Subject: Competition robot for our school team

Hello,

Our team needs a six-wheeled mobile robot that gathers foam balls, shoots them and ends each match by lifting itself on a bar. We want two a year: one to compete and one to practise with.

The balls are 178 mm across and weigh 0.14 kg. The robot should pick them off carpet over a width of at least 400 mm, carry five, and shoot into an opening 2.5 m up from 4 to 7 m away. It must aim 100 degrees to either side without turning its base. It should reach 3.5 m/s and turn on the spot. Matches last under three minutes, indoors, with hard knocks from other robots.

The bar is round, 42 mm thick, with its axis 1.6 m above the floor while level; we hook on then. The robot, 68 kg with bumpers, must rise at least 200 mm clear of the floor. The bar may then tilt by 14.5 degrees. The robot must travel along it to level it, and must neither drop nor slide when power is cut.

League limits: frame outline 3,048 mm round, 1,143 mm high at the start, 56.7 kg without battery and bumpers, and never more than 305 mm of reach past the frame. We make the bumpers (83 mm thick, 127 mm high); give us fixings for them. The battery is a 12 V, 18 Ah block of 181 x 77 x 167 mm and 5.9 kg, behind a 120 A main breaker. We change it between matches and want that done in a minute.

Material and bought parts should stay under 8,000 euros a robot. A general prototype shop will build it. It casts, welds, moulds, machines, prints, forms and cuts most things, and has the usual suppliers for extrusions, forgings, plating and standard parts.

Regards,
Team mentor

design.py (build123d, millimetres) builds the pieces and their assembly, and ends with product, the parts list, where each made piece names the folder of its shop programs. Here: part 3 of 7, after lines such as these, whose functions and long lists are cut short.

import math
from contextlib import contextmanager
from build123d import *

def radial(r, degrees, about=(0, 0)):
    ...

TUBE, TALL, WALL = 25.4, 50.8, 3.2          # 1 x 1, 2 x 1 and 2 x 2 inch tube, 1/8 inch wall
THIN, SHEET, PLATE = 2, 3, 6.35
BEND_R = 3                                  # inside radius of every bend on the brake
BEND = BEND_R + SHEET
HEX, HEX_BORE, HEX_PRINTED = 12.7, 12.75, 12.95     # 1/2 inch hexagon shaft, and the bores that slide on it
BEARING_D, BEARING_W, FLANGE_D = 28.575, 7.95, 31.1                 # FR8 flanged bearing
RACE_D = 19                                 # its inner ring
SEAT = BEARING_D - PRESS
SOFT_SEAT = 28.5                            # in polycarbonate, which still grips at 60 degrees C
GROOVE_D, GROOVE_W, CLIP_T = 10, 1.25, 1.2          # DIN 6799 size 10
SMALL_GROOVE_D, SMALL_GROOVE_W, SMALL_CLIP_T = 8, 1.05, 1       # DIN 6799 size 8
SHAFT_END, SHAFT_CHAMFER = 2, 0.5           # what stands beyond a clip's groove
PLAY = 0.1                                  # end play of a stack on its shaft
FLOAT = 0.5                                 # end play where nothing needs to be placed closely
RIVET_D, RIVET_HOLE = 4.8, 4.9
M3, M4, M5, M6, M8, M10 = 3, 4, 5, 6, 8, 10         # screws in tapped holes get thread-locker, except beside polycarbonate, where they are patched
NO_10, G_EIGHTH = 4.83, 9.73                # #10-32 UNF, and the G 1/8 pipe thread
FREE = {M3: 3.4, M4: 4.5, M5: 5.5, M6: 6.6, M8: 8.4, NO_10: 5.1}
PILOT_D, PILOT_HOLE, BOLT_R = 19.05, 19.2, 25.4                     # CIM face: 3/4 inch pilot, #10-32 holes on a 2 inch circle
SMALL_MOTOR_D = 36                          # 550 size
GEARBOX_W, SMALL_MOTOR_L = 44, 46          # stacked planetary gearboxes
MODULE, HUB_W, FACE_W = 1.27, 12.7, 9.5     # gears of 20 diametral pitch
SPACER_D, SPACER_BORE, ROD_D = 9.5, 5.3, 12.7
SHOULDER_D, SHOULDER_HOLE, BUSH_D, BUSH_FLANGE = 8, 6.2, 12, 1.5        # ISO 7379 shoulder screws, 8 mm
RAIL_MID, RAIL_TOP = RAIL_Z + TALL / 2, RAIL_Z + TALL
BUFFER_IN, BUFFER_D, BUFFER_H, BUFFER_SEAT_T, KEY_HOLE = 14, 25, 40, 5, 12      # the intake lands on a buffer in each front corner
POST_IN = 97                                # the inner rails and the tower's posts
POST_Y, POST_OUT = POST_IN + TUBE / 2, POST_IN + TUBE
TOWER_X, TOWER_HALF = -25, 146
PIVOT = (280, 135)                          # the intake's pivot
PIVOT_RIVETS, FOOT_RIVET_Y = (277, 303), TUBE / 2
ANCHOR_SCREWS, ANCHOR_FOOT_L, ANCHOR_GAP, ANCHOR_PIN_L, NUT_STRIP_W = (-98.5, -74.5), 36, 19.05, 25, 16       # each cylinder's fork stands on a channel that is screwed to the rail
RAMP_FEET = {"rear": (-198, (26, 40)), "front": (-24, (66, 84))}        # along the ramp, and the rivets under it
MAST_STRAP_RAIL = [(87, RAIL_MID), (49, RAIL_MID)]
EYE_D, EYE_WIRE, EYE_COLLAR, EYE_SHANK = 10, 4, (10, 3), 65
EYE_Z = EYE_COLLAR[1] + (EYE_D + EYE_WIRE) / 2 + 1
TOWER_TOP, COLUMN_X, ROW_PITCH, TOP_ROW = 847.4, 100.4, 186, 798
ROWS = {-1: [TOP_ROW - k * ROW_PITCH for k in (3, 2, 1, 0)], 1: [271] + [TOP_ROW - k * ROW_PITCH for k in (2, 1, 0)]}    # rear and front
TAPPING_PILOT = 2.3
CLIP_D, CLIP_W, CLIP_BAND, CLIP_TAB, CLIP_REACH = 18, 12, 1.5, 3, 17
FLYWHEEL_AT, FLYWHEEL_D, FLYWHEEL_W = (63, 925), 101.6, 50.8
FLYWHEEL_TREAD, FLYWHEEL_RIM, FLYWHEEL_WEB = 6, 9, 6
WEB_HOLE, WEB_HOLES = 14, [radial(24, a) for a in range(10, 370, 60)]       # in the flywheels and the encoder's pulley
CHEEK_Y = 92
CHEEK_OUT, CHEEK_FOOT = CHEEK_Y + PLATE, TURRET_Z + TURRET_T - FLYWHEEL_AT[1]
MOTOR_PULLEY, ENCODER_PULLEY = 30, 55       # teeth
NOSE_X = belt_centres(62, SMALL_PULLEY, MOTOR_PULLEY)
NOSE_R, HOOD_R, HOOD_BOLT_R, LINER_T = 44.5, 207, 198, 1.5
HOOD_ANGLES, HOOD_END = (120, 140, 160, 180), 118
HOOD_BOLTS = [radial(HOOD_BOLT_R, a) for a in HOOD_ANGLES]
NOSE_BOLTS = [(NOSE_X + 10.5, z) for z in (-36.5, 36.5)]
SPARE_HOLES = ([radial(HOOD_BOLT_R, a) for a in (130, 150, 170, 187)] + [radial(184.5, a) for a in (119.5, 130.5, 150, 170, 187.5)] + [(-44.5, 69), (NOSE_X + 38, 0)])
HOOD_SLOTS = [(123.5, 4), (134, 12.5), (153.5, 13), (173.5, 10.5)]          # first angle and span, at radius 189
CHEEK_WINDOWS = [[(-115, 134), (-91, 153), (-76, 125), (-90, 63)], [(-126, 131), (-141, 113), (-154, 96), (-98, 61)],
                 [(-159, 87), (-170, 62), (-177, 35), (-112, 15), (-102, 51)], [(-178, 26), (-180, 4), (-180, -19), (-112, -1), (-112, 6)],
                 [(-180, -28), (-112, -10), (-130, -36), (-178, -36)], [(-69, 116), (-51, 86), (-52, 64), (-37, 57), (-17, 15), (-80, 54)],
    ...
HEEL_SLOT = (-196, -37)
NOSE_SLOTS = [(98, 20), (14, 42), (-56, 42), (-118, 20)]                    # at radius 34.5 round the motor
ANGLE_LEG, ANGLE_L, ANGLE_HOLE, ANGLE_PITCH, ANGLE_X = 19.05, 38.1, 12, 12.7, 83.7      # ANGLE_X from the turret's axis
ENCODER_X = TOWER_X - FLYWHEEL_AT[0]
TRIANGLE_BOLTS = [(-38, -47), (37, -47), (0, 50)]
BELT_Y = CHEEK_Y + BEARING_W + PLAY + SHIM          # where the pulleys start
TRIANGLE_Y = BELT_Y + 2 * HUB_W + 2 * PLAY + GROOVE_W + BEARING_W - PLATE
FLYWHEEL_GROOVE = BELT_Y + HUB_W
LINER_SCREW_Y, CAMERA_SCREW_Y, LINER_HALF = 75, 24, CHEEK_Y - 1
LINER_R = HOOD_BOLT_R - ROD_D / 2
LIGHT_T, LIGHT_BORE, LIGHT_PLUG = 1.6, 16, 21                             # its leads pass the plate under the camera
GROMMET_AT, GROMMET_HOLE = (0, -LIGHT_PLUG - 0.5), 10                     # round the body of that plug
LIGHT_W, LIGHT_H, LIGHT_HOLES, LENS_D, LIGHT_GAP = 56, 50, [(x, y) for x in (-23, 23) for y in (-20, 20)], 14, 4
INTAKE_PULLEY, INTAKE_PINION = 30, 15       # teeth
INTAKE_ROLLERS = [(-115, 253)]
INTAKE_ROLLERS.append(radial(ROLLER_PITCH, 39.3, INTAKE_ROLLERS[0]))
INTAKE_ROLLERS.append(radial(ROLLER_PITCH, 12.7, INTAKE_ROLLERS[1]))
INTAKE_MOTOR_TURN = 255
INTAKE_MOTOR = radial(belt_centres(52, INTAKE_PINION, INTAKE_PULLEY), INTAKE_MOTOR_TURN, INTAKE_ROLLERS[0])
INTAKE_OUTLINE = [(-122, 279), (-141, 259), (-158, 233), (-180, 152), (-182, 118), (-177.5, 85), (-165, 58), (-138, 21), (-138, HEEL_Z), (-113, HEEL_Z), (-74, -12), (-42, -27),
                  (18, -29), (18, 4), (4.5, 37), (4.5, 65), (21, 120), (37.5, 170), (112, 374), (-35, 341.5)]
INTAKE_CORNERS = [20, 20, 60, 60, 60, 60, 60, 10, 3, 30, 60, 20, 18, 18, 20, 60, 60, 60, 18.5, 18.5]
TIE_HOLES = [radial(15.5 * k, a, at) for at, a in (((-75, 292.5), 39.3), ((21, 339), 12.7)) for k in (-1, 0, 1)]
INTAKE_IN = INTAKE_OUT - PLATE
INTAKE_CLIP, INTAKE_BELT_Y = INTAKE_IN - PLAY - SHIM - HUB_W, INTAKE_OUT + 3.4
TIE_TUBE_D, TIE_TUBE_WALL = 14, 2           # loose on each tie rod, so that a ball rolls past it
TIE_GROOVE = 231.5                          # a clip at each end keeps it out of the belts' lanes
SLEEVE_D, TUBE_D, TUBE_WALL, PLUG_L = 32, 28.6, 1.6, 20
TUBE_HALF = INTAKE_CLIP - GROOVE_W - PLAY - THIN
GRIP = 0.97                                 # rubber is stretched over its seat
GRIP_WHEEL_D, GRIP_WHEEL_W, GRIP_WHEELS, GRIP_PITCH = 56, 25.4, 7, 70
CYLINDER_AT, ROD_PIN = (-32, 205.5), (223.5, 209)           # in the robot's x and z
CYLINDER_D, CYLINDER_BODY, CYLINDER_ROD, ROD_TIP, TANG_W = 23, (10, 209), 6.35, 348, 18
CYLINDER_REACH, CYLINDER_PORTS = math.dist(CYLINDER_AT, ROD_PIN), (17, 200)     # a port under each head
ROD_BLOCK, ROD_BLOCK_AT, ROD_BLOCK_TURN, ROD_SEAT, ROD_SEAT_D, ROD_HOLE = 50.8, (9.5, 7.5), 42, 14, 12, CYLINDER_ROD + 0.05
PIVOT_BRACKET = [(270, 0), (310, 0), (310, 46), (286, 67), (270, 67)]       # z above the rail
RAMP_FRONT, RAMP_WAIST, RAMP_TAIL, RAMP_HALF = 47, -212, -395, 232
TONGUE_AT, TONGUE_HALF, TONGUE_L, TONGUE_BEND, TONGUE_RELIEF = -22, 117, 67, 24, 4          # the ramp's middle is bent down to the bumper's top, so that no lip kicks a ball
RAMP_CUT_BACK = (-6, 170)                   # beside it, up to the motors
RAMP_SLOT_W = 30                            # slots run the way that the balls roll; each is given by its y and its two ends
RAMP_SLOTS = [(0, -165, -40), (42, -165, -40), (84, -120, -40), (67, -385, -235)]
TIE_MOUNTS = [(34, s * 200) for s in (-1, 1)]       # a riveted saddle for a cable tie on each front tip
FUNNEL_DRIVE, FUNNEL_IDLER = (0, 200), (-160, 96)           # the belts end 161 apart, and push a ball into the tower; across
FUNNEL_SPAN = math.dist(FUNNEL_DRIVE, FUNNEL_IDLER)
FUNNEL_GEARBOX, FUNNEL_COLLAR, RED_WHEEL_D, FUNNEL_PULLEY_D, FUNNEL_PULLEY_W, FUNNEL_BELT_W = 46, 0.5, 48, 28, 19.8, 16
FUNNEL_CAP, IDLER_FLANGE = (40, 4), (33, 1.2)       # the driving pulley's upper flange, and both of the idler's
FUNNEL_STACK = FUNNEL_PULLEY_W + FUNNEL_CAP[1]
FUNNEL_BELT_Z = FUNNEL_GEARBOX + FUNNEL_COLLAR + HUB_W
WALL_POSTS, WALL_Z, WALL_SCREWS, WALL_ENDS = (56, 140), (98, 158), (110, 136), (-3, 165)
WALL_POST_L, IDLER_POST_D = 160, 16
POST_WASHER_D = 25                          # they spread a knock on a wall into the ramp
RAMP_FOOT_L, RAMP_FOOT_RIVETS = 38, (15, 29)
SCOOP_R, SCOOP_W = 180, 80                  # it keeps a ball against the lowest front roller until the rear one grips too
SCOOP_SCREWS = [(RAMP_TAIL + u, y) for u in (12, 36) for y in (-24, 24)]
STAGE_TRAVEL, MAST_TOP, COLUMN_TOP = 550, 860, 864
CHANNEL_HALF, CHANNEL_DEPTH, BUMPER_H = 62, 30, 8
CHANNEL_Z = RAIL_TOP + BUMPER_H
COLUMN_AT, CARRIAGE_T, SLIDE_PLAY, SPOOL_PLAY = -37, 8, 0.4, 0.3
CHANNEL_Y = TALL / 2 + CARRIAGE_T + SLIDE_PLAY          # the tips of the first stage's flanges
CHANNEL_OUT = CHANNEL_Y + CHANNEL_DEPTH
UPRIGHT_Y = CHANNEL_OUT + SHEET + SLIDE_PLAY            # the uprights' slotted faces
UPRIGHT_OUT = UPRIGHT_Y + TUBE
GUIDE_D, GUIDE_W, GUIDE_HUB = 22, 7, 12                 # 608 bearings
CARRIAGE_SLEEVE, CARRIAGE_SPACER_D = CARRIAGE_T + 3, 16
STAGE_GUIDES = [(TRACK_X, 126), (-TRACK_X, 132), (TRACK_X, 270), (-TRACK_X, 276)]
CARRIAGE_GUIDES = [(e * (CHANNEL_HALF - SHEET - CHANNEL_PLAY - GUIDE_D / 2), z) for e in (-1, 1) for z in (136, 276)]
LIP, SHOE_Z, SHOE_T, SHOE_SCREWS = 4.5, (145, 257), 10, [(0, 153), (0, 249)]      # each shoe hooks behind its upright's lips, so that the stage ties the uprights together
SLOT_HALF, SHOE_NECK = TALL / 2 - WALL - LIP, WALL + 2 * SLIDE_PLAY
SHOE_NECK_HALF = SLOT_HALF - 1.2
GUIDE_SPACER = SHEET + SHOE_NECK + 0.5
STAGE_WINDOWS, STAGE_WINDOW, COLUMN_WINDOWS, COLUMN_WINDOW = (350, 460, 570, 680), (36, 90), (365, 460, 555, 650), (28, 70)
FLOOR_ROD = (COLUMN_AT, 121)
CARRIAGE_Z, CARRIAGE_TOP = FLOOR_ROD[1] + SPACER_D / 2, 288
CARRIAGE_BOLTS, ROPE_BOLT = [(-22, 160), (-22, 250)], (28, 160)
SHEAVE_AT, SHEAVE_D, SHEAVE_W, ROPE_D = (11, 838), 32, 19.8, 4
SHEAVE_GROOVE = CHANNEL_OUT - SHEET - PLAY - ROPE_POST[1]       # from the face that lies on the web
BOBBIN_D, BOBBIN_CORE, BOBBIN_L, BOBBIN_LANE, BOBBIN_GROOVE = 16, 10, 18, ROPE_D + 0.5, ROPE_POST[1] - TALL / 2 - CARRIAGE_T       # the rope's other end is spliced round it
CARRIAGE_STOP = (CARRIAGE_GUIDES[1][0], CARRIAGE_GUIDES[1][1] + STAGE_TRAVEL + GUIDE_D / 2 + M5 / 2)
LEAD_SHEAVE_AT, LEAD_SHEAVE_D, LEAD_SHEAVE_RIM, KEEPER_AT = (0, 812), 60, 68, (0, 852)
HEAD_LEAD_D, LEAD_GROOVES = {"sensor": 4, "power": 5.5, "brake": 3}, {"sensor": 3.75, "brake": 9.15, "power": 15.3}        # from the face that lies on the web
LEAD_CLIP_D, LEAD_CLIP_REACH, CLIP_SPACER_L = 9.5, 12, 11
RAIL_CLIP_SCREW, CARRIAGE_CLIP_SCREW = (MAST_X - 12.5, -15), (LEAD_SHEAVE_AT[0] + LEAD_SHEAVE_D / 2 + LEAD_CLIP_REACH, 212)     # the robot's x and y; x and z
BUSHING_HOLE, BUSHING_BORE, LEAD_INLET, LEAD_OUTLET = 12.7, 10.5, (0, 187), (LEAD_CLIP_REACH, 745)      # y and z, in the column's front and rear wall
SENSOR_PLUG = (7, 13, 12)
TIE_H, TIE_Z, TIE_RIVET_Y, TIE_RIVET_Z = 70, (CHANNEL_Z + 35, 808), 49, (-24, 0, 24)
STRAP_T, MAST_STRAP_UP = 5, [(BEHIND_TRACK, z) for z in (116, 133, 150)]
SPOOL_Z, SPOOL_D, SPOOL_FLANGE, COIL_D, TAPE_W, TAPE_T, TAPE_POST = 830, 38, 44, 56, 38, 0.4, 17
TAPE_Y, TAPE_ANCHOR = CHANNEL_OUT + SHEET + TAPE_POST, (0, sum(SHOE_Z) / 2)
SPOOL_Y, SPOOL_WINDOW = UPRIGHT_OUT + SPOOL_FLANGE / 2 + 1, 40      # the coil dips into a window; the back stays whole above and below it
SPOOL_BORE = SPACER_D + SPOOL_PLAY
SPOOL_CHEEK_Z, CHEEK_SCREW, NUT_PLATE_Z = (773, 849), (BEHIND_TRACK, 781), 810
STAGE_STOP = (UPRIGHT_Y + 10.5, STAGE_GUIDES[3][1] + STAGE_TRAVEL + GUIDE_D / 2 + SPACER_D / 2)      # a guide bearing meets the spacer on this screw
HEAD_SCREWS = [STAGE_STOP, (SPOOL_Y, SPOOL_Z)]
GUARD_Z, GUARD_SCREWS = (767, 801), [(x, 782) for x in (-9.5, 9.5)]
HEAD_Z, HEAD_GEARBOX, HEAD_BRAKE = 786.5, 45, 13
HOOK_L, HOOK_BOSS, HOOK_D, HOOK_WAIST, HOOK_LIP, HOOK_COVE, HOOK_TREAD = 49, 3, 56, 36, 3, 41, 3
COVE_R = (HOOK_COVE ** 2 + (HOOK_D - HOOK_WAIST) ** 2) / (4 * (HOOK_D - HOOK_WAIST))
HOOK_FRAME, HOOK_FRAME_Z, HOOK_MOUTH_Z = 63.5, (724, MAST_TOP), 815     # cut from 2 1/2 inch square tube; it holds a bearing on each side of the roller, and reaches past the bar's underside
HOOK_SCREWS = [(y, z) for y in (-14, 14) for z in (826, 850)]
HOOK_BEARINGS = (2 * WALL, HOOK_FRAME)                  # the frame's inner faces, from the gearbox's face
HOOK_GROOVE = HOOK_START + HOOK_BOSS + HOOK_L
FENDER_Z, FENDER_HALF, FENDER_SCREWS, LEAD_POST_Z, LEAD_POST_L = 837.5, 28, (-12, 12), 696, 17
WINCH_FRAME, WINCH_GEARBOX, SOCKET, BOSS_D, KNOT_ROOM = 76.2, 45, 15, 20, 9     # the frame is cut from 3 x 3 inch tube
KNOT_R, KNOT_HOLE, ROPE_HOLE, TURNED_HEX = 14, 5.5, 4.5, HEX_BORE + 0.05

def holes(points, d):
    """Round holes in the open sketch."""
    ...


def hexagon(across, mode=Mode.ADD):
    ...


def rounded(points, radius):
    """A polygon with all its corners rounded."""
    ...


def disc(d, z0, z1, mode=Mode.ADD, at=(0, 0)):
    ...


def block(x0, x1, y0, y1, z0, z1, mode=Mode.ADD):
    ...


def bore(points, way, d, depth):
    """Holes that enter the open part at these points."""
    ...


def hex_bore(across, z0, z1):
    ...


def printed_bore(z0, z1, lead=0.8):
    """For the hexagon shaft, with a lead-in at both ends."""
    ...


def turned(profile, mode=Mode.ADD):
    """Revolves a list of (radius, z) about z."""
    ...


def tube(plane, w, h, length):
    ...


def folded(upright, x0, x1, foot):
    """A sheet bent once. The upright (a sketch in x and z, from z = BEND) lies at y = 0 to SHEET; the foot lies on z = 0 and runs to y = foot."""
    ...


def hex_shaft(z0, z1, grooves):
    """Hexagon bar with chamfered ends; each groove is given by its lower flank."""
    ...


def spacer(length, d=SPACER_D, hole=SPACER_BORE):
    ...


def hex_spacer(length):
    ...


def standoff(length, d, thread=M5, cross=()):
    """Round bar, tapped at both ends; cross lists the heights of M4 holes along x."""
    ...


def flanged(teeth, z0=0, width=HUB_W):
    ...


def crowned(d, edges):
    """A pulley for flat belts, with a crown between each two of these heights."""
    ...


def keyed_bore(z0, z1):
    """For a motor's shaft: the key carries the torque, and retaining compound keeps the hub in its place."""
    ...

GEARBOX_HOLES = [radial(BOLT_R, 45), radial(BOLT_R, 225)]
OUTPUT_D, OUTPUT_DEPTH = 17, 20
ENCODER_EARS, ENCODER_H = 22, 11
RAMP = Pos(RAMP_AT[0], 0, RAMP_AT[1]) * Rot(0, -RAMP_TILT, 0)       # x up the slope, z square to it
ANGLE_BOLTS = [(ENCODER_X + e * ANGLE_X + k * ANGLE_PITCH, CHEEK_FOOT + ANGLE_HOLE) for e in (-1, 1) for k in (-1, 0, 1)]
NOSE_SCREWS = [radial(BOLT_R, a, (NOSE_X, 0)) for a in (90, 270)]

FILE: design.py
def make_shooter_cheek():
    with BuildPart() as part:
        with BuildSketch():
            with BuildLine():
                chin, tip = radial(NOSE_R, -80, (NOSE_X, 0)), radial(HOOD_R, 119)
                Polyline((-HOOD_R, 0), (-HOOD_R, CHEEK_FOOT + 4), (4 - HOOD_R, CHEEK_FOOT), (20, CHEEK_FOOT), chin)
                ThreePointArc(chin, (NOSE_X + NOSE_R, 0), (NOSE_X, NOSE_R))
                ThreePointArc((NOSE_X, NOSE_R), (50, 47.5), (8, 58))
                ThreePointArc((8, 58), (-50, 98), (-83, 170))
                ThreePointArc((-83, 170), (-89, 181), tip)
                ThreePointArc(tip, radial(HOOD_R, 150), (-HOOD_R, 0))
            make_face()
            for window in CHEEK_WINDOWS:
                add(rounded(window, 2), mode=Mode.SUBTRACT)
            for centre, radius, wide, slots in (((0, 0), 189, 7, HOOD_SLOTS), ((NOSE_X, 0), 34.5, 6, NOSE_SLOTS)):
                for first, span in slots:
                    SlotArc(Edge.make_three_point_arc(*[radial(radius, first + k * span / 2, centre) for k in range(3)]), wide, mode=Mode.SUBTRACT)
            with Locations(HEEL_SLOT):
                SlotOverall(10, 5.5, rotation=90, mode=Mode.SUBTRACT)
            holes([(0, 0), (ENCODER_X, 0)], SEAT)
            holes([(NOSE_X, 0)], PILOT_HOLE + 0.2)
            holes(HOOD_BOLTS + NOSE_BOLTS, FREE[M5])
            holes(NOSE_SCREWS, FREE[NO_10])
            holes(SPARE_HOLES, RIVET_HOLE)
            holes(ANGLE_BOLTS + [(ENCODER_X + x, z) for x, z in TRIANGLE_BOLTS], M5)
        extrude(amount=PLATE, dir=(0, 0, 1))
    return part.part


def make_angle_bracket():
    """Its foot runs along y, its upright along z."""
    with BuildPart() as part:
        with BuildSketch(Plane.YZ):
            Rectangle(ANGLE_LEG, WALL, align=Align.MIN)
            Rectangle(WALL, ANGLE_LEG, align=Align.MIN)
        extrude(amount=ANGLE_L / 2, both=True)
        bore([(k * ANGLE_PITCH, 0, ANGLE_HOLE) for k in (-1, 0, 1)], (0, 1, 0), FREE[M5], WALL)
        bore([(k * ANGLE_PITCH, ANGLE_HOLE, 0) for k in (-1, 1)], (0, 0, 1), FREE[M5], WALL)
    return part.part


def make_hood_standoff():
    return standoff(2 * CHEEK_Y, ROD_D, cross=[CHEEK_Y + s * y for s in (-1, 1) for y in (LINER_SCREW_Y, CAMERA_SCREW_Y)])


LINER_SCREWS = [(a, s * LINER_SCREW_Y) for a in HOOD_ANGLES[::3] for s in (-1, 1)]
LINER_SPAN, LINER_SKIRT = (HOOD_END - 0.5, 180), 50


def make_hood_liner():
    with BuildPart() as part:
        with BuildSketch():
            with BuildLine():
                for r in (LINER_R, LINER_R - LINER_T):
                    CenterArc((0, 0), r, LINER_SPAN[0], LINER_SPAN[1] - LINER_SPAN[0])
                Line(radial(LINER_R, LINER_SPAN[0]), radial(LINER_R - LINER_T, LINER_SPAN[0]))
                Polyline((-LINER_R, 0), (-LINER_R, -LINER_SKIRT), (LINER_T - LINER_R, -LINER_SKIRT), (LINER_T - LINER_R, 0))
            make_face()
        extrude(amount=LINER_HALF, both=True)
        for a, z in LINER_SCREWS:
            bore([(*radial(LINER_R - 3, a), z)], (*radial(1, a), 0), FREE[M4], 5)
    return part.part


def make_flywheel():
    with BuildPart() as part:
        r, core = FLYWHEEL_D / 2, FLYWHEEL_D / 2 - FLYWHEEL_TREAD
        turned([(core, 0), (r - 2, 0), (r, 2), (r, FLYWHEEL_W - 2), (r - 2, FLYWHEEL_W), (core, FLYWHEEL_W)])
    return part.part


def make_flywheel_core():
    """Its heavy rim stores the energy for a shot."""
    with BuildPart() as part:
        r, web = FLYWHEEL_D / 2 - FLYWHEEL_TREAD, (FLYWHEEL_W - FLYWHEEL_WEB) / 2
        side = [(0, 0), (11, 0), (12, web), (r - FLYWHEEL_RIM - 1, web), (r - FLYWHEEL_RIM, 0), (r, 0)]
        turned(side + [(x, FLYWHEEL_W - z) for x, z in reversed(side)])
        hex_bore(HEX_BORE, 0, FLYWHEEL_W)
        bore([(*p, 0) for p in WEB_HOLES], (0, 0, 1), WEB_HOLE, FLYWHEEL_W)
    return part.part


def make_flywheel_spacer():
    return hex_spacer(CHEEK_Y - FLOAT - FLYWHEEL_W)


def make_flywheel_shaft():
    end = FLYWHEEL_GROOVE + GROOVE_W + SHAFT_END
    return hex_shaft(-end, end, (-FLYWHEEL_GROOVE - GROOVE_W, FLYWHEEL_GROOVE))


ENCODER_GROOVES = (BELT_Y - GROOVE_W, BELT_Y + 2 * HUB_W + PLAY)


def make_encoder_shaft():
    return hex_shaft(CHEEK_Y, TRIANGLE_Y + PLATE + ENCODER_H, ENCODER_GROOVES)


def make_motor_pulley():
    with BuildPart() as part:
        for z in (0, HUB_W):
            flanged(MOTOR_PULLEY, z)
        turned([(8, 2 * HUB_W), (9, 2 * HUB_W - 4), (18, 2 * HUB_W - 4), (19, 2 * HUB_W)], Mode.SUBTRACT)
        keyed_bore(0, 2 * HUB_W)
    return part.part


def make_encoder_pulley():
    with BuildPart() as part:
        flanged(ENCODER_PULLEY, HUB_W)
        disc(24, 0, HUB_W)
        bore([(*p, HUB_W) for p in WEB_HOLES], (0, 0, 1), WEB_HOLE, HUB_W)
        printed_bore(0, 2 * HUB_W)
    return part.part


def make_encoder_bracket():
    with BuildPart() as part:
        with BuildSketch():
            add(rounded([(-48, -53), (47, -53), (0, 67)], 6))
            holes([(0, 0)], SEAT)
            holes(TRIANGLE_BOLTS, FREE[M5])
            holes([(0, -ENCODER_EARS), (0, ENCODER_EARS)], M4)
        extrude(amount=PLATE)
    return part.part


def make_bracket_spacer():
    return spacer(TRIANGLE_Y - CHEEK_OUT)


CAMERA_BOLTS = [(s * CAMERA_SCREW_Y, z) for s in (-1, 1) for _, z in NOSE_BOLTS]


def make_camera_plate():
    with BuildPart() as part:
        with BuildSketch():
            RectangleRounded(64, 84, 5)
            holes([(0, 0)], LENS_D + 1)
            holes([GROMMET_AT], GROMMET_HOLE)
            holes(CAMERA_BOLTS, FREE[M4])
            holes(LIGHT_HOLES, M3)
        extrude(amount=SHEET)
    return part.part


def make_grommet(hole, inside, wall):
    with BuildPart() as part:
        r, bore_r, barb, lip = hole / 2 - 0.05, inside / 2, 0.45, 1
        turned([(bore_r, -lip), (r - 0.1, -lip), (r + barb, 0), (r, 0), (r, wall), (r + lip, wall), (r + lip, wall + lip), (bore_r, wall + lip)])
    return part.part


def make_camera():
    with BuildPart() as part:
        block(-16, 16, -16, 16, -14, 0)
        disc(LENS_D, 0, 13)
    return part.part


def make_light_board():
    with BuildPart() as part:
        with BuildSketch():
            Rectangle(LIGHT_W, LIGHT_H)
            holes([(0, 0)], LIGHT_BORE)
            holes(LIGHT_HOLES, 3.2)
        extrude(amount=LIGHT_T)
    return part.part


def make_board_spacer():
    with BuildPart() as part:
        turned([(1.6, 0), (3, 0), (3, LIGHT_GAP), (1.6, LIGHT_GAP)])
    return part.part


# ================================================================ intake
PIN_AT = (ROD_PIN[0] - PIVOT[0], ROD_PIN[1] - PIVOT[1])
INTAKE_SCREWS = [radial(BOLT_R, INTAKE_MOTOR_TURN + a, INTAKE_MOTOR) for a in (0, 90, 180, 270)]


def make_intake_cheek():
    with BuildPart() as part:
        with BuildSketch() as outline:
            with BuildLine():
                Polyline(*INTAKE_OUTLINE, close=True)
            make_face()
            for corner, radius in zip(INTAKE_OUTLINE, INTAKE_CORNERS):
                fillet(outline.vertices().sort_by_distance((*corner, 0))[0], radius)
            holes(INTAKE_ROLLERS, SOFT_SEAT)
            holes([(0, 0), PIN_AT], BUSH_D)
            holes([INTAKE_MOTOR], PILOT_HOLE + 0.2)
            holes(TIE_HOLES, FREE[M5])
            holes(INTAKE_SCREWS, FREE[NO_10])
        extrude(amount=PLATE, dir=(0, 0, 1))
    return part.part


def make_tie_rod():
    rod = standoff(2 * INTAKE_IN, SPACER_D)
    with BuildPart() as part:
        add(rod)
        for z in (INTAKE_IN - TIE_GROOVE - SMALL_GROOVE_W, INTAKE_IN + TIE_GROOVE):
            turned([(SMALL_GROOVE_D / 2, z), (SPACER_D, z), (SPACER_D, z + SMALL_GROOVE_W), (SMALL_GROOVE_D / 2, z + SMALL_GROOVE_W)], Mode.SUBTRACT)
    return part.part


def make_tie_tube():
    with BuildPart() as part:
        with BuildSketch():
            Circle(TIE_TUBE_D / 2)
            Circle(TIE_TUBE_D / 2 - TIE_TUBE_WALL, mode=Mode.SUBTRACT)
        extrude(amount=TIE_GROOVE - FLOAT, both=True)
    return part.part


INTAKE_GROOVES = [-INTAKE_CLIP, INTAKE_CLIP - GROOVE_W]
PULLEY_GROOVE = INTAKE_BELT_Y + HUB_W + PLAY
BEARING_GROOVE = INTAKE_IN + BEARING_W + PLAY       # a clip outside each bearing keeps it in the plastic cheek
INTAKE_END = BEARING_GROOVE + GROOVE_W + SHAFT_END


def make_intake_shaft():
    return hex_shaft(-INTAKE_END, INTAKE_END, [*INTAKE_GROOVES, -BEARING_GROOVE - GROOVE_W, BEARING_GROOVE])


def make_intake_drive_shaft():
    return hex_shaft(-INTAKE_END, PULLEY_GROOVE + GROOVE_W + SHAFT_END, [*INTAKE_GROOVES, -BEARING_GROOVE - GROOVE_W, PULLEY_GROOVE])


def make_roller_tube():
    with BuildPart() as part:
        with BuildSketch():
            Circle(TUBE_D / 2)
            Circle(TUBE_D / 2 - TUBE_WALL, mode=Mode.SUBTRACT)
        extrude(amount=TUBE_HALF, both=True)
    return part.part


def make_roller_sleeve():
    with BuildPart() as part:
        turned([(r / 2, z) for r, z in ((TUBE_D * GRIP, -TUBE_HALF), (SLEEVE_D, -TUBE_HALF), (SLEEVE_D, TUBE_HALF), (TUBE_D * GRIP, TUBE_HALF))])
    return part.part


def make_roller_plug():
    with BuildPart() as part:
        r = TUBE_D / 2 - TUBE_WALL - 0.05
        turned([(0, 0), (TUBE_D / 2, 0), (TUBE_D / 2, THIN), (r, THIN), (r, PLUG_L - 1), (r - 1, PLUG_L), (0, PLUG_L)])
        printed_bore(0, PLUG_L)
    return part.part


def make_grip_wheel():
    with BuildPart() as part:
        with BuildSketch():
            Circle(GRIP_WHEEL_D / 2)
            for a in range(0, 360, 60):
                SlotArc(Edge.make_three_point_arc(*[radial(21.5, a + k) for k in (-20, 0, 20)]), 5, mode=Mode.SUBTRACT)
            hexagon(HEX * GRIP, Mode.SUBTRACT)
        extrude(amount=GRIP_WHEEL_W / 2, both=True)
    return part.part


def make_intake_pulley():
    with BuildPart() as part:
        flanged(INTAKE_PULLEY)
        hub = BEARING_GROOVE - INTAKE_BELT_Y
        disc(18.5, hub, 0)
        printed_bore(hub, HUB_W)
    return part.part


def make_left_pivot_bracket():
    with BuildPart() as part:
        with BuildSketch(mode=Mode.PRIVATE) as face:
            Polygon(*[(x - PIVOT[0], max(z, BEND)) for x, z in PIVOT_BRACKET], align=None)
            holes([(0, PIVOT[1] - RAIL_TOP)], SHOULDER_HOLE)
        folded(face.sketch, PIVOT_BRACKET[0][0] - PIVOT[0], PIVOT_BRACKET[1][0] - PIVOT[0], TUBE - 1)
        bore([(x - PIVOT[0], FOOT_RIVET_Y, 0) for x in PIVOT_RIVETS], (0, 0, 1), RIVET_HOLE, SHEET)
    return part.part


def other_hand(shape):
    with BuildPart() as part:
        mirror(shape, Plane.XZ)
    return part.part


def make_right_pivot_bracket():
    return other_hand(make_left_pivot_bracket())


ANCHOR_X, ANCHOR_EYE = (-72.5, -39.5), CYLINDER_AT[1] - RAIL_TOP            # x from the cylinder's eye, z from the rail
ANCHOR_RIVETS, ANCHOR_BOLTS = [(-62, 15), (-49.5, 15)], [(-63, 65), (-15, 91.5)]
ANCHOR_FLOOR, ANCHOR_MIDDLE = [(x - CYLINDER_AT[0], 0) for x in ANCHOR_SCREWS], sum(ANCHOR_SCREWS) / 2 - CYLINDER_AT[0]


def make_cylinder_bracket():
    """Two of them are a fork round the cylinder's eye, so that its push lies in their plane."""
    with BuildPart() as part:
        with BuildSketch():
            with BuildLine():
                below, above = radial(8, -46, (0, ANCHOR_EYE)), radial(8, 118, (0, ANCHOR_EYE))
                Polyline(above, (-63, 74), (ANCHOR_X[0], 61), (ANCHOR_X[0], 0), (ANCHOR_X[1], 0), (ANCHOR_X[1], 48), below)
                ThreePointArc(below, radial(8, 40, (0, ANCHOR_EYE)), above)
            make_face()
            fillet(vertices().sort_by_distance((ANCHOR_X[1], 48, 0))[0], 10)
            holes([(0, ANCHOR_EYE)], SHOULDER_D + 0.2)
            holes(ANCHOR_RIVETS, RIVET_HOLE)
            holes(ANCHOR_BOLTS, FREE[M5])
        extrude(amount=SHEET, dir=(0, 0, 1))
    return part.part


def make_anchor_foot():
    with BuildPart() as part:
        with BuildSketch(Plane.YZ.offset(ANCHOR_MIDDLE)):
            Rectangle(ANCHOR_GAP, TUBE, align=(Align.CENTER, Align.MIN))
            with Locations((0, WALL)):
                Rectangle(ANCHOR_GAP - 2 * WALL, TUBE, align=(Align.CENTER, Align.MIN), mode=Mode.SUBTRACT)
        extrude(amount=ANCHOR_FOOT_L / 2, both=True)
        bore([(*p, 0) for p in ANCHOR_FLOOR], (0, 0, 1), FREE[M5], WALL)
        bore([(x, -ANCHOR_GAP / 2, z) for x, z in ANCHOR_RIVETS], (0, 1, 0), RIVET_HOLE, ANCHOR_GAP)
    return part.part


def make_nut_strip():
    """It lies inside the rail, under the anchor's foot."""
    with BuildPart() as part:
        with BuildSketch():
            with Locations((ANCHOR_MIDDLE, 0)):
                RectangleRounded(ANCHOR_FOOT_L + 4, NUT_STRIP_W, 3)
            holes(ANCHOR_FLOOR, M5)
        extrude(amount=PLATE)
    return part.part


def make_anchor_spacer():
    return spacer(ANCHOR_GAP)


CYLINDER_FLOOR, PISTON_L, STROKE, SPARE_STROKE = 30, 12, 146, 5     # the buffers end the swing both ways before the piston meets a head
PISTON = (CYLINDER_FLOOR + SPARE_STROKE, CYLINDER_FLOOR + SPARE_STROKE + PISTON_L)


def make_cylinder_barrel():
    """Along z from its eye, which lies along x."""
    with BuildPart() as part:
        r, (z0, z1) = CYLINDER_D / 2, CYLINDER_BODY
        crimps = [p for z in (z0 + 14, z1 - 19) for p in ((r, z - 0.8), (r - 0.8, z), (r, z + 0.8))]
        turned([(0, z0), (r, z0), *crimps, (r, z1), (8, z1), (8, z1 + 12), (0, z1 + 12)])
        with BuildSketch(Plane.XY.offset(z1 + 4)):
            RegularPolygon(12, 6, major_radius=False, rotation=30)
        extrude(amount=6)
        with BuildSketch(Plane.YZ):
            Circle(7)
            with Locations((0, z0 / 2)):
                Rectangle(14, z0)
            Circle(SHOULDER_D / 2 + 0.03, mode=Mode.SUBTRACT)
        extrude(amount=TANG_W / 2, both=True)
        disc(19.1, CYLINDER_FLOOR, CYLINDER_FLOOR + PISTON_L + STROKE, Mode.SUBTRACT)
        disc(CYLINDER_ROD + 0.1, CYLINDER_FLOOR, z1 + 12, Mode.SUBTRACT)
        disc(11.2, z1 + 12 - SPARE_STROKE, z1 + 12, Mode.SUBTRACT)
        bore([(0, -r, z) for z in CYLINDER_PORTS], (0, 1, 0), 4.2, 4)
    return part.part


def make_cylinder_rod():
    with BuildPart() as part:
        disc(19, *PISTON)
        disc(CYLINDER_ROD, PISTON[1], ROD_TIP)
        disc(11, CYLINDER_BODY[1] + 13, CYLINDER_REACH - ROD_SEAT)
    return part.part


def make_rod_block():
    """The rod runs along x. One tapped hole takes the pivot screw from one face and the set screw from the other."""
    with BuildPart() as part:
        with BuildSketch():
            with Locations(ROD_BLOCK_AT):
                RectangleRounded(ROD_BLOCK, ROD_BLOCK, 1.5, rotation=ROD_BLOCK_TURN)
            holes([(0, 0)], M6)
            holes([(10.5, 25.5), (27, 7.5)], FREE[M5])
        extrude(amount=TUBE / 2, both=True)
        bore([(-40, 0, 0)], (1, 0, 0), ROD_SEAT_D, 40 - ROD_SEAT)
        bore([(-40, 0, 0)], (1, 0, 0), ROD_HOLE, 100)
    return part.part

# ================================================================ funnel
def along_funnel(length, s):
    """A point on the line from a funnel's motor to its idler."""
    return tuple(k * (a + (b - a) * length / FUNNEL_SPAN) for k, a, b in zip((1, s), FUNNEL_DRIVE, FUNNEL_IDLER))


RAMP_RIVETS = [(u, s * (POST_OUT + y)) for u, _ in RAMP_FEET.values() for s in (-1, 1) for y in RAMP_FOOT_RIVETS]


def ramp_flat():
    """All of the ramp but its tongue."""
    with BuildSketch() as flat:
        half = [RAMP_CUT_BACK, (RAMP_FRONT, RAMP_CUT_BACK[1]), (RAMP_FRONT, RAMP_HALF), (-40, RAMP_HALF), (RAMP_WAIST, POST_OUT + RAMP_FOOT_L + 2), (RAMP_WAIST, POST_IN - 2), (RAMP_TAIL, POST_IN - 2)]
        add(rounded(half + [(u, -y) for u, y in reversed(half)], 5))
        with Locations((TONGUE_AT, 0)):
            Rectangle(RAMP_FRONT, 2 * TONGUE_HALF, align=(Align.MIN, Align.CENTER), mode=Mode.SUBTRACT)
        with Locations(*[(TONGUE_AT, s * (TONGUE_HALF + TONGUE_RELIEF / 2)) for s in (-1, 1)]):
            with Locations((-TONGUE_RELIEF, 0)):
                Rectangle(RAMP_FRONT, TONGUE_RELIEF, align=(Align.MIN, Align.CENTER), mode=Mode.SUBTRACT)
        for y, start, end in RAMP_SLOTS:
            with Locations(*[((start + end) / 2, s * y) for s in ((-1, 1) if y else (1,))]):
                RectangleRounded(end - start, RAMP_SLOT_W, 10, mode=Mode.SUBTRACT)
        holes(RAMP_RIVETS + TIE_MOUNTS, RIVET_HOLE)
        holes(SCOOP_SCREWS, FREE[M3])
        for s in (-1, 1):
            u, y = along_funnel(0, s)
            holes([(u, y)], SMALL_MOTOR_D + 1)
            holes([(u + a, y + b) for a, b in GEARBOX_HOLES] + [along_funnel(k, s) for k in WALL_POSTS], FREE[M5])
            holes([along_funnel(FUNNEL_SPAN, s)], FREE[M6])
    return flat.sketch


def make_ramp():
    centre = (TONGUE_AT, -BEND_R)
    with BuildPart() as part:
        extrude(ramp_flat(), SHEET, dir=(0, 0, 1))
        with BuildSketch(Plane.XZ):
            with BuildLine():
                under, over = (radial(r, 90 - TONGUE_BEND, centre) for r in (BEND_R, BEND))
                for r in (BEND_R, BEND):
                    CenterArc(centre, r, 90, -TONGUE_BEND)
                Polyline(under, radial(TONGUE_L, -TONGUE_BEND, under), radial(TONGUE_L, -TONGUE_BEND, over), over)
                Line((TONGUE_AT, 0), (TONGUE_AT, SHEET))
            make_face()
        extrude(amount=TONGUE_HALF, both=True)
    return part.part


def make_scoop():
    """It stands on the ramp's tail, in the ramp's own directions."""
    roller = (RAMP.inverse() * Pos(TOWER_X + COLUMN_X, 0, ROWS[1][0])).position
    lip = roller.X - math.sqrt(SCOOP_R ** 2 - (roller.Z - 1) ** 2)
    with BuildPart() as part:
        with BuildSketch(Plane.XZ):
            with Locations((RAMP_TAIL, 0)):
                Rectangle(lip - RAMP_TAIL, 64, align=Align.MIN)
            with Locations((roller.X, roller.Z)):
                Circle(SCOOP_R, mode=Mode.SUBTRACT)
        extrude(amount=SCOOP_W / 2, both=True)
        bore([(*p, 0) for p in SCOOP_SCREWS], (0, 0, 1), TAPPING_PILOT, 13)
    return part.part


def make_tie_mount():
    with BuildPart() as part:
        with BuildSketch():
            with Locations((-3, 0)):
                RectangleRounded(18, 10, 2)
            holes([(0, 0)], RIVET_HOLE)
        extrude(amount=SHEET)
        block(-10, -5, -5, 5, 0, 1.5, Mode.SUBTRACT)
    return part.part


def ramp_foot(which):
    rivets = RAMP_FEET[which][1]
    with BuildPart() as part:
        with BuildSketch(mode=Mode.PRIVATE) as face:
            with Locations((0, BEND)):
                Rectangle(TUBE, rivets[1] + 9 - BEND, align=(Align.CENTER, Align.MIN))
            holes([(0, z) for z in rivets], RIVET_HOLE)
        folded(face.sketch, -TUBE / 2, TUBE / 2, RAMP_FOOT_L)
        bore([(0, y, 0) for y in RAMP_FOOT_RIVETS], (0, 0, 1), RIVET_HOLE, SHEET)
    return part.part


def make_front_ramp_foot():
    return ramp_foot("front")


def make_rear_ramp_foot():
    return ramp_foot("rear")


def make_funnel_wheel():
    with BuildPart() as part:
        disc(RED_WHEEL_D, 0, HUB_W)
        hex_bore(HEX_BORE, 0, HUB_W)
    return part.part


def make_funnel_pulley():
    """The red wheel is its lower flange."""
    with BuildPart() as part:
        crowned(FUNNEL_PULLEY_D, (0, FUNNEL_PULLEY_W))
        disc(FUNNEL_CAP[0], FUNNEL_PULLEY_W, FUNNEL_STACK)
        printed_bore(0, FUNNEL_STACK)
    return part.part


def make_funnel_idler():
    flange_d, flange_t = IDLER_FLANGE
    with BuildPart() as part:
        crowned(FUNNEL_PULLEY_D, (flange_t, FUNNEL_PULLEY_W - flange_t))
        for z in (0, FUNNEL_PULLEY_W - flange_t):
            disc(flange_d, z, z + flange_t)
        disc(SHOULDER_D + 0.25, 0, FUNNEL_PULLEY_W, Mode.SUBTRACT)
    return part.part


def make_idler_post():
    return standoff(FUNNEL_BELT_Z - PLAY, IDLER_POST_D, M6)


def make_wall_post():
    return standoff(WALL_POST_L - SHEET, ROD_D, cross=[z - SHEET for z in WALL_SCREWS])


def make_post_washer():
    with BuildPart() as part:
        with BuildSketch():
            Circle(POST_WASHER_D / 2)
            holes([(0, 0)], FREE[M5])
        extrude(amount=SHEET)
    return part.part


WALL_HOLES = [(x, z) for x in WALL_POSTS for z in WALL_SCREWS]


def make_funnel_wall():
    with BuildPart() as part:
        with BuildSketch():
            with Locations((sum(WALL_ENDS) / 2, sum(WALL_Z) / 2)):
                RectangleRounded(WALL_ENDS[1] - WALL_ENDS[0], WALL_Z[1] - WALL_Z[0], 3)
            holes(WALL_HOLES, FREE[M4])
        extrude(amount=SHEET)
    return part.part


# ================================================================ mast
def make_upright():
    """A tube with a slot all along the face that looks to -y."""
    with BuildPart() as part:
        tube(Plane((0, UPRIGHT_Y + TUBE / 2, RAIL_TOP)), TALL, TUBE, MAST_TOP - RAIL_TOP)
        block(-SLOT_HALF, SLOT_HALF, UPRIGHT_Y, UPRIGHT_Y + WALL, RAIL_TOP, MAST_TOP, Mode.SUBTRACT)
        with BuildSketch(Plane.XZ.offset(-UPRIGHT_OUT)):
            with Locations((0, SPOOL_Z)):
                RectangleRounded(SPOOL_WINDOW, SPOOL_WINDOW, 3.5)
        extrude(amount=WALL, mode=Mode.SUBTRACT)
        for e in (-1, 1):
            bore([(e * TALL / 2, *p) for p in MAST_STRAP_UP], (-e, 0, 0), RIVET_HOLE, WALL)
            bore([(e * TALL / 2, *CHEEK_SCREW)], (-e, 0, 0), M3, WALL)
            bore([(e * TALL / 2, *STAGE_STOP)], (-e, 0, 0), FREE[M5], WALL)
        bore([(x, UPRIGHT_OUT, z) for x, z in GUARD_SCREWS], (0, -1, 0), M3, WALL)
    return part.part


def make_upright_spacer():
    return spacer(TALL - 2 * WALL)


def make_mast_strap():
    with BuildPart() as part:
        with BuildSketch():
            add(rounded([(40, 66), (POST_IN - 1, 66), (POST_IN - 1, 160), (UPRIGHT_Y + 1, 160), (UPRIGHT_Y + 1, 104), (40, 96)], 4))
            holes(MAST_STRAP_UP + MAST_STRAP_RAIL, RIVET_HOLE)
        extrude(amount=STRAP_T)
    return part.part


def stage_channel(rigged):
    """A bent channel that opens to -y; the far one carries the rope's sheave and a stop, the near one the leads' sheave and their keeper."""
    with BuildPart() as part:
        with BuildSketch(Plane.XY.offset(CHANNEL_Z)):
            with Locations((0, CHANNEL_OUT - CHANNEL_HALF)):
                RectangleRounded(2 * CHANNEL_HALF, 2 * CHANNEL_HALF, BEND)
                RectangleRounded(2 * (CHANNEL_HALF - SHEET), 2 * (CHANNEL_HALF - SHEET), BEND_R, mode=Mode.SUBTRACT)
            with Locations((0, CHANNEL_Y)):
                Rectangle(3 * CHANNEL_HALF, CHANNEL_HALF, align=(Align.CENTER, Align.MIN), mode=Mode.INTERSECT)
        extrude(amount=MAST_TOP - CHANNEL_Z)
        side = 1 if rigged else -1          # the near one is turned half round
        for points, thread in ((STAGE_GUIDES, M8), ([*SHOE_SCREWS, TAPE_ANCHOR, FLOOR_ROD, CARRIAGE_STOP if rigged else KEEPER_AT], M5)):
            bore([(side * x, CHANNEL_OUT, z) for x, z in points], (0, -1, 0), FREE[thread], SHEET)
        with BuildSketch(Plane.XZ.offset(-CHANNEL_OUT)):
            with Locations(*[(0, z) for z in STAGE_WINDOWS]):
                RectangleRounded(*STAGE_WINDOW, 12)
        extrude(amount=SHEET, mode=Mode.SUBTRACT)
        x, z = SHEAVE_AT if rigged else LEAD_SHEAVE_AT
        bore([(side * x, CHANNEL_OUT, z)], (0, -1, 0), SHOULDER_HOLE, SHEET)
        bore([(side * CHANNEL_HALF, TIE_RIVET_Y, z + k) for z in TIE_Z for k in TIE_RIVET_Z], (-side, 0, 0), RIVET_HOLE, SHEET)
    return part.part


def make_left_stage_channel():
    return stage_channel(True)


def make_right_stage_channel():
    return stage_channel(False)


TIE_RIVETS = [(s * TIE_RIVET_Y, z) for s in (-1, 1) for z in TIE_RIVET_Z]


def make_stage_tie():
    with BuildPart() as part:
        with BuildSketch():
            RectangleRounded(2 * (CHANNEL_OUT - 5), TIE_H, 4)
            RectangleRounded(2 * (TIE_RIVET_Y - 10), TIE_H - 24, 8, mode=Mode.SUBTRACT)
            holes(TIE_RIVETS, RIVET_HOLE)
        extrude(amount=SHEET)
    return part.part


def make_floor_rod():
    return standoff(2 * (CHANNEL_OUT - SHEET), SPACER_D)


def make_slide_pad():
    with BuildPart() as part:
        with BuildSketch():
            with Locations((0, (CHANNEL_Z + CARRIAGE_TOP) / 2 + 0.5)):
                RectangleRounded(TALL, CARRIAGE_TOP - CHANNEL_Z - 1, 3)
            holes(STAGE_GUIDES, GUIDE_HUB + 0.2)
            holes([*SHOE_SCREWS, TAPE_ANCHOR], FREE[M5])
        extrude(amount=SHEET)
    return part.part


def make_shoe():
    """Its neck, on z = 0, passes the upright's slot."""
    with BuildPart() as part:
        with BuildSketch():
            with Locations((0, sum(SHOE_Z) / 2)):
                RectangleRounded(TALL - 2 * WALL - 2, SHOE_Z[1] - SHOE_Z[0], 3)
            holes(SHOE_SCREWS, FREE[M5])
            holes([TAPE_ANCHOR], SPACER_D + 0.2)
        extrude(amount=SHOE_T)
        for e in (-1, 1):
            block(*sorted((e * SHOE_NECK_HALF, e * TALL)), *SHOE_Z, 0, SHOE_NECK, Mode.SUBTRACT)
    return part.part


def make_guide_bearing():
    with BuildPart() as part:
        r = GUIDE_D / 2
        turned([(M8 / 2, 0), (r - 0.3, 0), (r, 0.3), (r, GUIDE_W - 0.3), (r - 0.3, GUIDE_W), (M8 / 2, GUIDE_W)])
    return part.part


def make_carriage_sleeve():
    """It passes through the carriage plate, so that the axle clamps metal."""
    return spacer(CARRIAGE_SLEEVE, GUIDE_HUB, FREE[M8])


def make_guide_spacer():
    """It passes through the slide pad, so that the screw clamps metal."""
    return spacer(GUIDE_SPACER, GUIDE_HUB, FREE[M8])


def make_tape_post():
    return spacer(TAPE_POST)


def make_carriage_plate():
    """It reaches further down round the axle that the winch pulls on."""
    half = CHANNEL_HALF - 0.5
    with BuildPart() as part:
        with BuildSketch():
            add(rounded([(-half, CARRIAGE_Z), (20, CARRIAGE_Z), (30, FLOOR_ROD[1]), (half, FLOOR_ROD[1]), (half, CARRIAGE_TOP), (-half, CARRIAGE_TOP)], 4))
            with Locations((14, 215)):
                RectangleRounded(42, 76, 10, mode=Mode.SUBTRACT)
            holes(CARRIAGE_GUIDES, GUIDE_HUB + PLAY)
            holes([*CARRIAGE_BOLTS, ROPE_BOLT, CARRIAGE_CLIP_SCREW], FREE[M5])
        extrude(amount=CARRIAGE_T)
    return part.part


def make_carriage_spacer():
    return spacer(TALL, CARRIAGE_SPACER_D, FREE[M8])


def make_column_spacer():
    """It keeps an axle from crushing the column."""
    return spacer(TALL - 2 * WALL, GUIDE_HUB, FREE[M8])


def make_rope_bobbin():
    with BuildPart() as part:
        hole, rim, floor, half = SPACER_BORE / 2, BOBBIN_D / 2, BOBBIN_CORE / 2, BOBBIN_LANE / 2
        turned([(hole, 0), (rim - 0.3, 0), (rim, 0.3), (rim, BOBBIN_GROOVE - half), (floor, BOBBIN_GROOVE - half), (floor, BOBBIN_GROOVE + half), (rim, BOBBIN_GROOVE + half),
                (rim, BOBBIN_L - 0.3), (rim - 0.3, BOBBIN_L), (hole, BOBBIN_L)])
    return part.part


def make_eye_bolt():
    """Its collar stands on z = 0, and its eye looks along y."""
    with BuildPart() as part:
        disc(M5, -EYE_SHANK, 0)
        disc(EYE_COLLAR[0], 0, EYE_COLLAR[1])
        with Locations(Location((0, 0, EYE_Z), (90, 0, 0))):
            Torus((EYE_D + EYE_WIRE) / 2, EYE_WIRE / 2)
    return part.part


def make_clip_spacer():
    return spacer(CLIP_SPACER_L, CLIP_W)


def make_sensor_plug():
    with BuildPart() as part:
        Box(*SENSOR_PLUG)
        chamfer(edges().filter_by(Axis.Y), 1)
        bore([(0, -SENSOR_PLUG[1] / 2, 0)], (0, 1, 0), HEAD_LEAD_D["sensor"], SENSOR_PLUG[1])
    return part.part


HEAD_GEARBOX_SCREWS = [(y, HEAD_Z + z) for y, z in GEARBOX_HOLES]


def make_column():
    with BuildPart() as part:
        tube(Plane.XY.offset(CARRIAGE_Z), TALL, TALL, COLUMN_TOP - CARRIAGE_Z)
        for points, thread in ((CARRIAGE_GUIDES[:2], M8), (CARRIAGE_BOLTS, M5)):
            bore([(x - COLUMN_AT, -TALL / 2, z) for x, z in points], (0, 1, 0), FREE[thread], TALL)
        for plane in (Plane.XZ, Plane.YZ):      # windows in all four walls
            with BuildSketch(plane):
                with Locations(*[(0, z) for z in COLUMN_WINDOWS]):
                    RectangleRounded(*COLUMN_WINDOW, 10)
            extrude(amount=TALL / 2, both=True, mode=Mode.SUBTRACT)
        bore([(TALL / 2, 0, HEAD_Z)], (-1, 0, 0), BEARING_D + 0.1, WALL)        # the hook's rear bearing is its pilot
        bore([(TALL / 2, *p) for p in HEAD_GEARBOX_SCREWS + HOOK_SCREWS], (-1, 0, 0), FREE[M5], WALL)
        bore([(-TALL / 2, y, FENDER_Z) for y in FENDER_SCREWS] + [(-TALL / 2, 0, LEAD_POST_Z)], (1, 0, 0), FREE[M5], WALL)
        bore([(TALL / 2, 0, LEAD_POST_Z)], (-1, 0, 0), KEY_HOLE, WALL)
        for e, point in ((1, LEAD_INLET), (-1, LEAD_OUTLET)):
            bore([(e * TALL / 2, *point)], (-e, 0, 0), BUSHING_HOLE, WALL)
        with BuildSketch(Plane.YZ.offset(-TALL / 2)):
            with Locations((0, HEAD_Z)):
                RectangleRounded(TALL - 2 * WALL, GEARBOX_W + 2, 4)
        extrude(amount=WALL, mode=Mode.SUBTRACT)
    return part.part


def make_fender():
    """The cross tube that keeps knocks off the motor under it. It is short enough to pass between the channels' flanges, however the column leans; a key reaches its screws through the outer holes."""
    with BuildPart() as part:
        tube(Plane.XZ.offset(-FENDER_HALF), TUBE, TUBE, 2 * FENDER_HALF)
        bore([(TUBE / 2, y, 0) for y in FENDER_SCREWS], (-1, 0, 0), FREE[M5], WALL)
        bore([(-TUBE / 2, y, 0) for y in FENDER_SCREWS], (1, 0, 0), 11, WALL)
    return part.part


def make_lead_post():
    """It is the nut of the clip that holds the leads in the column."""
    with BuildPart() as part:
        with BuildSketch():
            RegularPolygon(5.5, 6, major_radius=False, rotation=30)
            holes([(0, 0)], M5)
        extrude(amount=LEAD_POST_L)
    return part.part


def make_hook_frame():
    """Its back lies on x = 0. The sides are cut away for the bar, and the front is the hook's lip; a key reaches the screws through it."""
    (z0, z1), half = HOOK_FRAME_Z, HOOK_FRAME / 2
    with BuildPart() as part:
        tube(Plane((half, 0, z0)), HOOK_FRAME, HOOK_FRAME, z1 - z0)
        with BuildSketch(Plane.XZ):
            with Locations((half, z0)):
                RectangleRounded(HOOK_FRAME - 2 * WALL, 2 * (HOOK_MOUTH_Z - z0), 5)
        extrude(amount=half, both=True, mode=Mode.SUBTRACT)
        bore([(0, 0, HEAD_Z)], (1, 0, 0), SEAT, HOOK_FRAME)
        bore([(0, *p) for p in HEAD_GEARBOX_SCREWS], (1, 0, 0), 10.5, HOOK_FRAME)
        bore([(0, *p) for p in HOOK_SCREWS], (1, 0, 0), FREE[M5], WALL)
        bore([(HOOK_FRAME, *p) for p in HOOK_SCREWS], (-1, 0, 0), 10.5, WALL)
    return part.part


def make_hook_shaft():
    return hex_shaft(FLOAT - SOCKET, HOOK_BEARINGS[1] + PLATE, [HOOK_GROOVE])


def tread_bed():
    """Half a section of the hollow between the roller's lips: it lies one tread under the cove."""
    with BuildSketch() as bed:
        with Locations((HOOK_WAIST / 2 + COVE_R, HOOK_L / 2)):
            Circle(COVE_R + HOOK_TREAD)
            Rectangle(2 * HOOK_D, HOOK_L - 2 * HOOK_LIP, mode=Mode.INTERSECT)
        fillet(bed.vertices(), HOOK_TREAD)
        Rectangle(HOOK_D / 2, HOOK_L, align=Align.MIN, mode=Mode.INTERSECT)
    return Plane.XZ * bed.sketch


def make_hook_roller():
    with BuildPart() as part:
        r = HOOK_D / 2
        turned([(0, 0), (r - 0.5, 0), (r, 0.5), (r, HOOK_L - 0.5), (r - 0.5, HOOK_L), (0, HOOK_L)])
        revolve(tread_bed(), Axis.Z, mode=Mode.SUBTRACT)
        disc(RACE_D, -HOOK_BOSS, 0)
        hex_bore(TURNED_HEX, -HOOK_BOSS, HOOK_L)
    return part.part


def make_hook_tread():
    """Rubber of 80 Shore A, vulcanised on to the roller between its lips; it grips the bar when that tilts."""
    with BuildPart() as part:
        revolve(tread_bed(), Axis.Z)
        with Locations((0, 0, HOOK_L / 2)):
            Torus(HOOK_WAIST / 2 + COVE_R, COVE_R, mode=Mode.SUBTRACT)
    return part.part


def make_sheave():
    with BuildPart() as part:
        hole, rim, floor, half = SHOULDER_D / 2 + 0.05, SHEAVE_D / 2 + 2, (SHEAVE_D - ROPE_D) / 2, ROPE_D / 2 + 0.5
        turned([(hole, 0), (rim, 0), (rim, SHEAVE_GROOVE - half), (floor, SHEAVE_GROOVE - half), (floor, SHEAVE_GROOVE + half), (rim, SHEAVE_GROOVE + half), (rim, SHEAVE_W), (hole, SHEAVE_W)])
    return part.part


def make_lead_sheave():
    with BuildPart() as part:
        with BuildSketch(Plane.XZ):
            Rectangle(LEAD_SHEAVE_RIM / 2, SHEAVE_W, align=Align.MIN)
            for lead, z in LEAD_GROOVES.items():
                SlotCenterPoint((LEAD_SHEAVE_RIM / 2, z), (LEAD_SHEAVE_D / 2, z), HEAD_LEAD_D[lead] + 0.5, mode=Mode.SUBTRACT)
        revolve(axis=Axis.Z)
        disc(SHOULDER_D + 0.25, 0, SHEAVE_W, Mode.SUBTRACT)
        bore([(*radial(17, a), 0) for a in range(0, 360, 60)], (0, 0, 1), 14, SHEAVE_W)
    return part.part


def make_spool_axle():
    """The screw clamps it between the cheeks, and the spool turns on it."""
    return spacer(TALL)


def make_spool_half():
    with BuildPart() as part:
        end, lane, hole, core, rim = TALL / 2 - SPOOL_PLAY, TAPE_W / 2 + SPOOL_PLAY, SPOOL_BORE / 2, SPOOL_D / 2 - PLAY, SPOOL_FLANGE / 2
        turned([(hole, 0), (core - 1, 0), (core, 1), (core, lane), (rim, lane), (rim, end), (hole, end)])
    return part.part


def make_spring_coil():
    with BuildPart() as part:
        turned([(d / 2, z) for d, z in ((SPOOL_D, -TAPE_W / 2), (COIL_D - 2 * TAPE_T, -TAPE_W / 2), (COIL_D - 2 * TAPE_T, TAPE_W / 2), (SPOOL_D, TAPE_W / 2))])
    return part.part


def make_spring_tape():
    """From its post, on z = 0, it slopes out to the coil."""
    end, bend, rise = TAPE_ANCHOR[1] - 9, TAPE_ANCHOR[1] + 9, SPOOL_Y - COIL_D / 2 - TAPE_Y
    with BuildPart() as part:
        with BuildSketch(Plane.YZ):
            line = [(end, 0), (bend, 0), (SPOOL_Z, rise)]
            Polygon(*line, *[(y, z + TAPE_T) for y, z in reversed(line)], align=None)
        extrude(amount=TAPE_W / 2, both=True)
        bore([(*TAPE_ANCHOR, 0)], (0, 0, 1), SPACER_BORE, TAPE_T)
    return part.part


def make_spool_cheek():
    with BuildPart() as part:
        with BuildSketch():
            z0, z1 = SPOOL_CHEEK_Z
            add(rounded([(UPRIGHT_Y + 0.5, z0), (UPRIGHT_OUT, z0), (SPOOL_Y + 11, SPOOL_Z - 8), (SPOOL_Y + 11, z1), (UPRIGHT_Y + 0.5, z1)], 3))
            holes([CHEEK_SCREW], FREE[M3])
            holes(HEAD_SCREWS, FREE[M5])
        extrude(amount=THIN)
    return part.part


def make_nut_plate():
    with BuildPart() as part:
        with BuildSketch():
            add(rounded([(UPRIGHT_Y + 0.5, NUT_PLATE_Z), (UPRIGHT_OUT, NUT_PLATE_Z), (SPOOL_Y + 9, SPOOL_Z - 7), (SPOOL_Y + 9, SPOOL_Z + 7), (UPRIGHT_OUT, MAST_TOP), (UPRIGHT_Y + 0.5, MAST_TOP)], 3))
            holes(HEAD_SCREWS, M5)
        extrude(amount=PLATE, dir=(0, 0, 1))
    return part.part


def make_spring_guard():
    with BuildPart() as part:
        with BuildSketch():
            with Locations((0, sum(GUARD_Z) / 2)):
                RectangleRounded(TAPE_W, GUARD_Z[1] - GUARD_Z[0], 1)
            holes(GUARD_SCREWS, FREE[M3])
        extrude(amount=THIN)
    return part.part


def make_bumper_pad():
    with BuildPart() as part:
        turned([(0, 0), (10, 0), (8.4, -BUMPER_H), (0, -BUMPER_H)])
    return part.part


# ================================================================ winch
def make_socket_output(top):
    """A gearbox's output that takes a hexagon shaft, and passes only torque to it."""
    with BuildPart() as part:
        disc(OUTPUT_D, 0.1 - OUTPUT_DEPTH, top)
        hex_bore(HEX_BORE, -SOCKET, top)
    return part.part
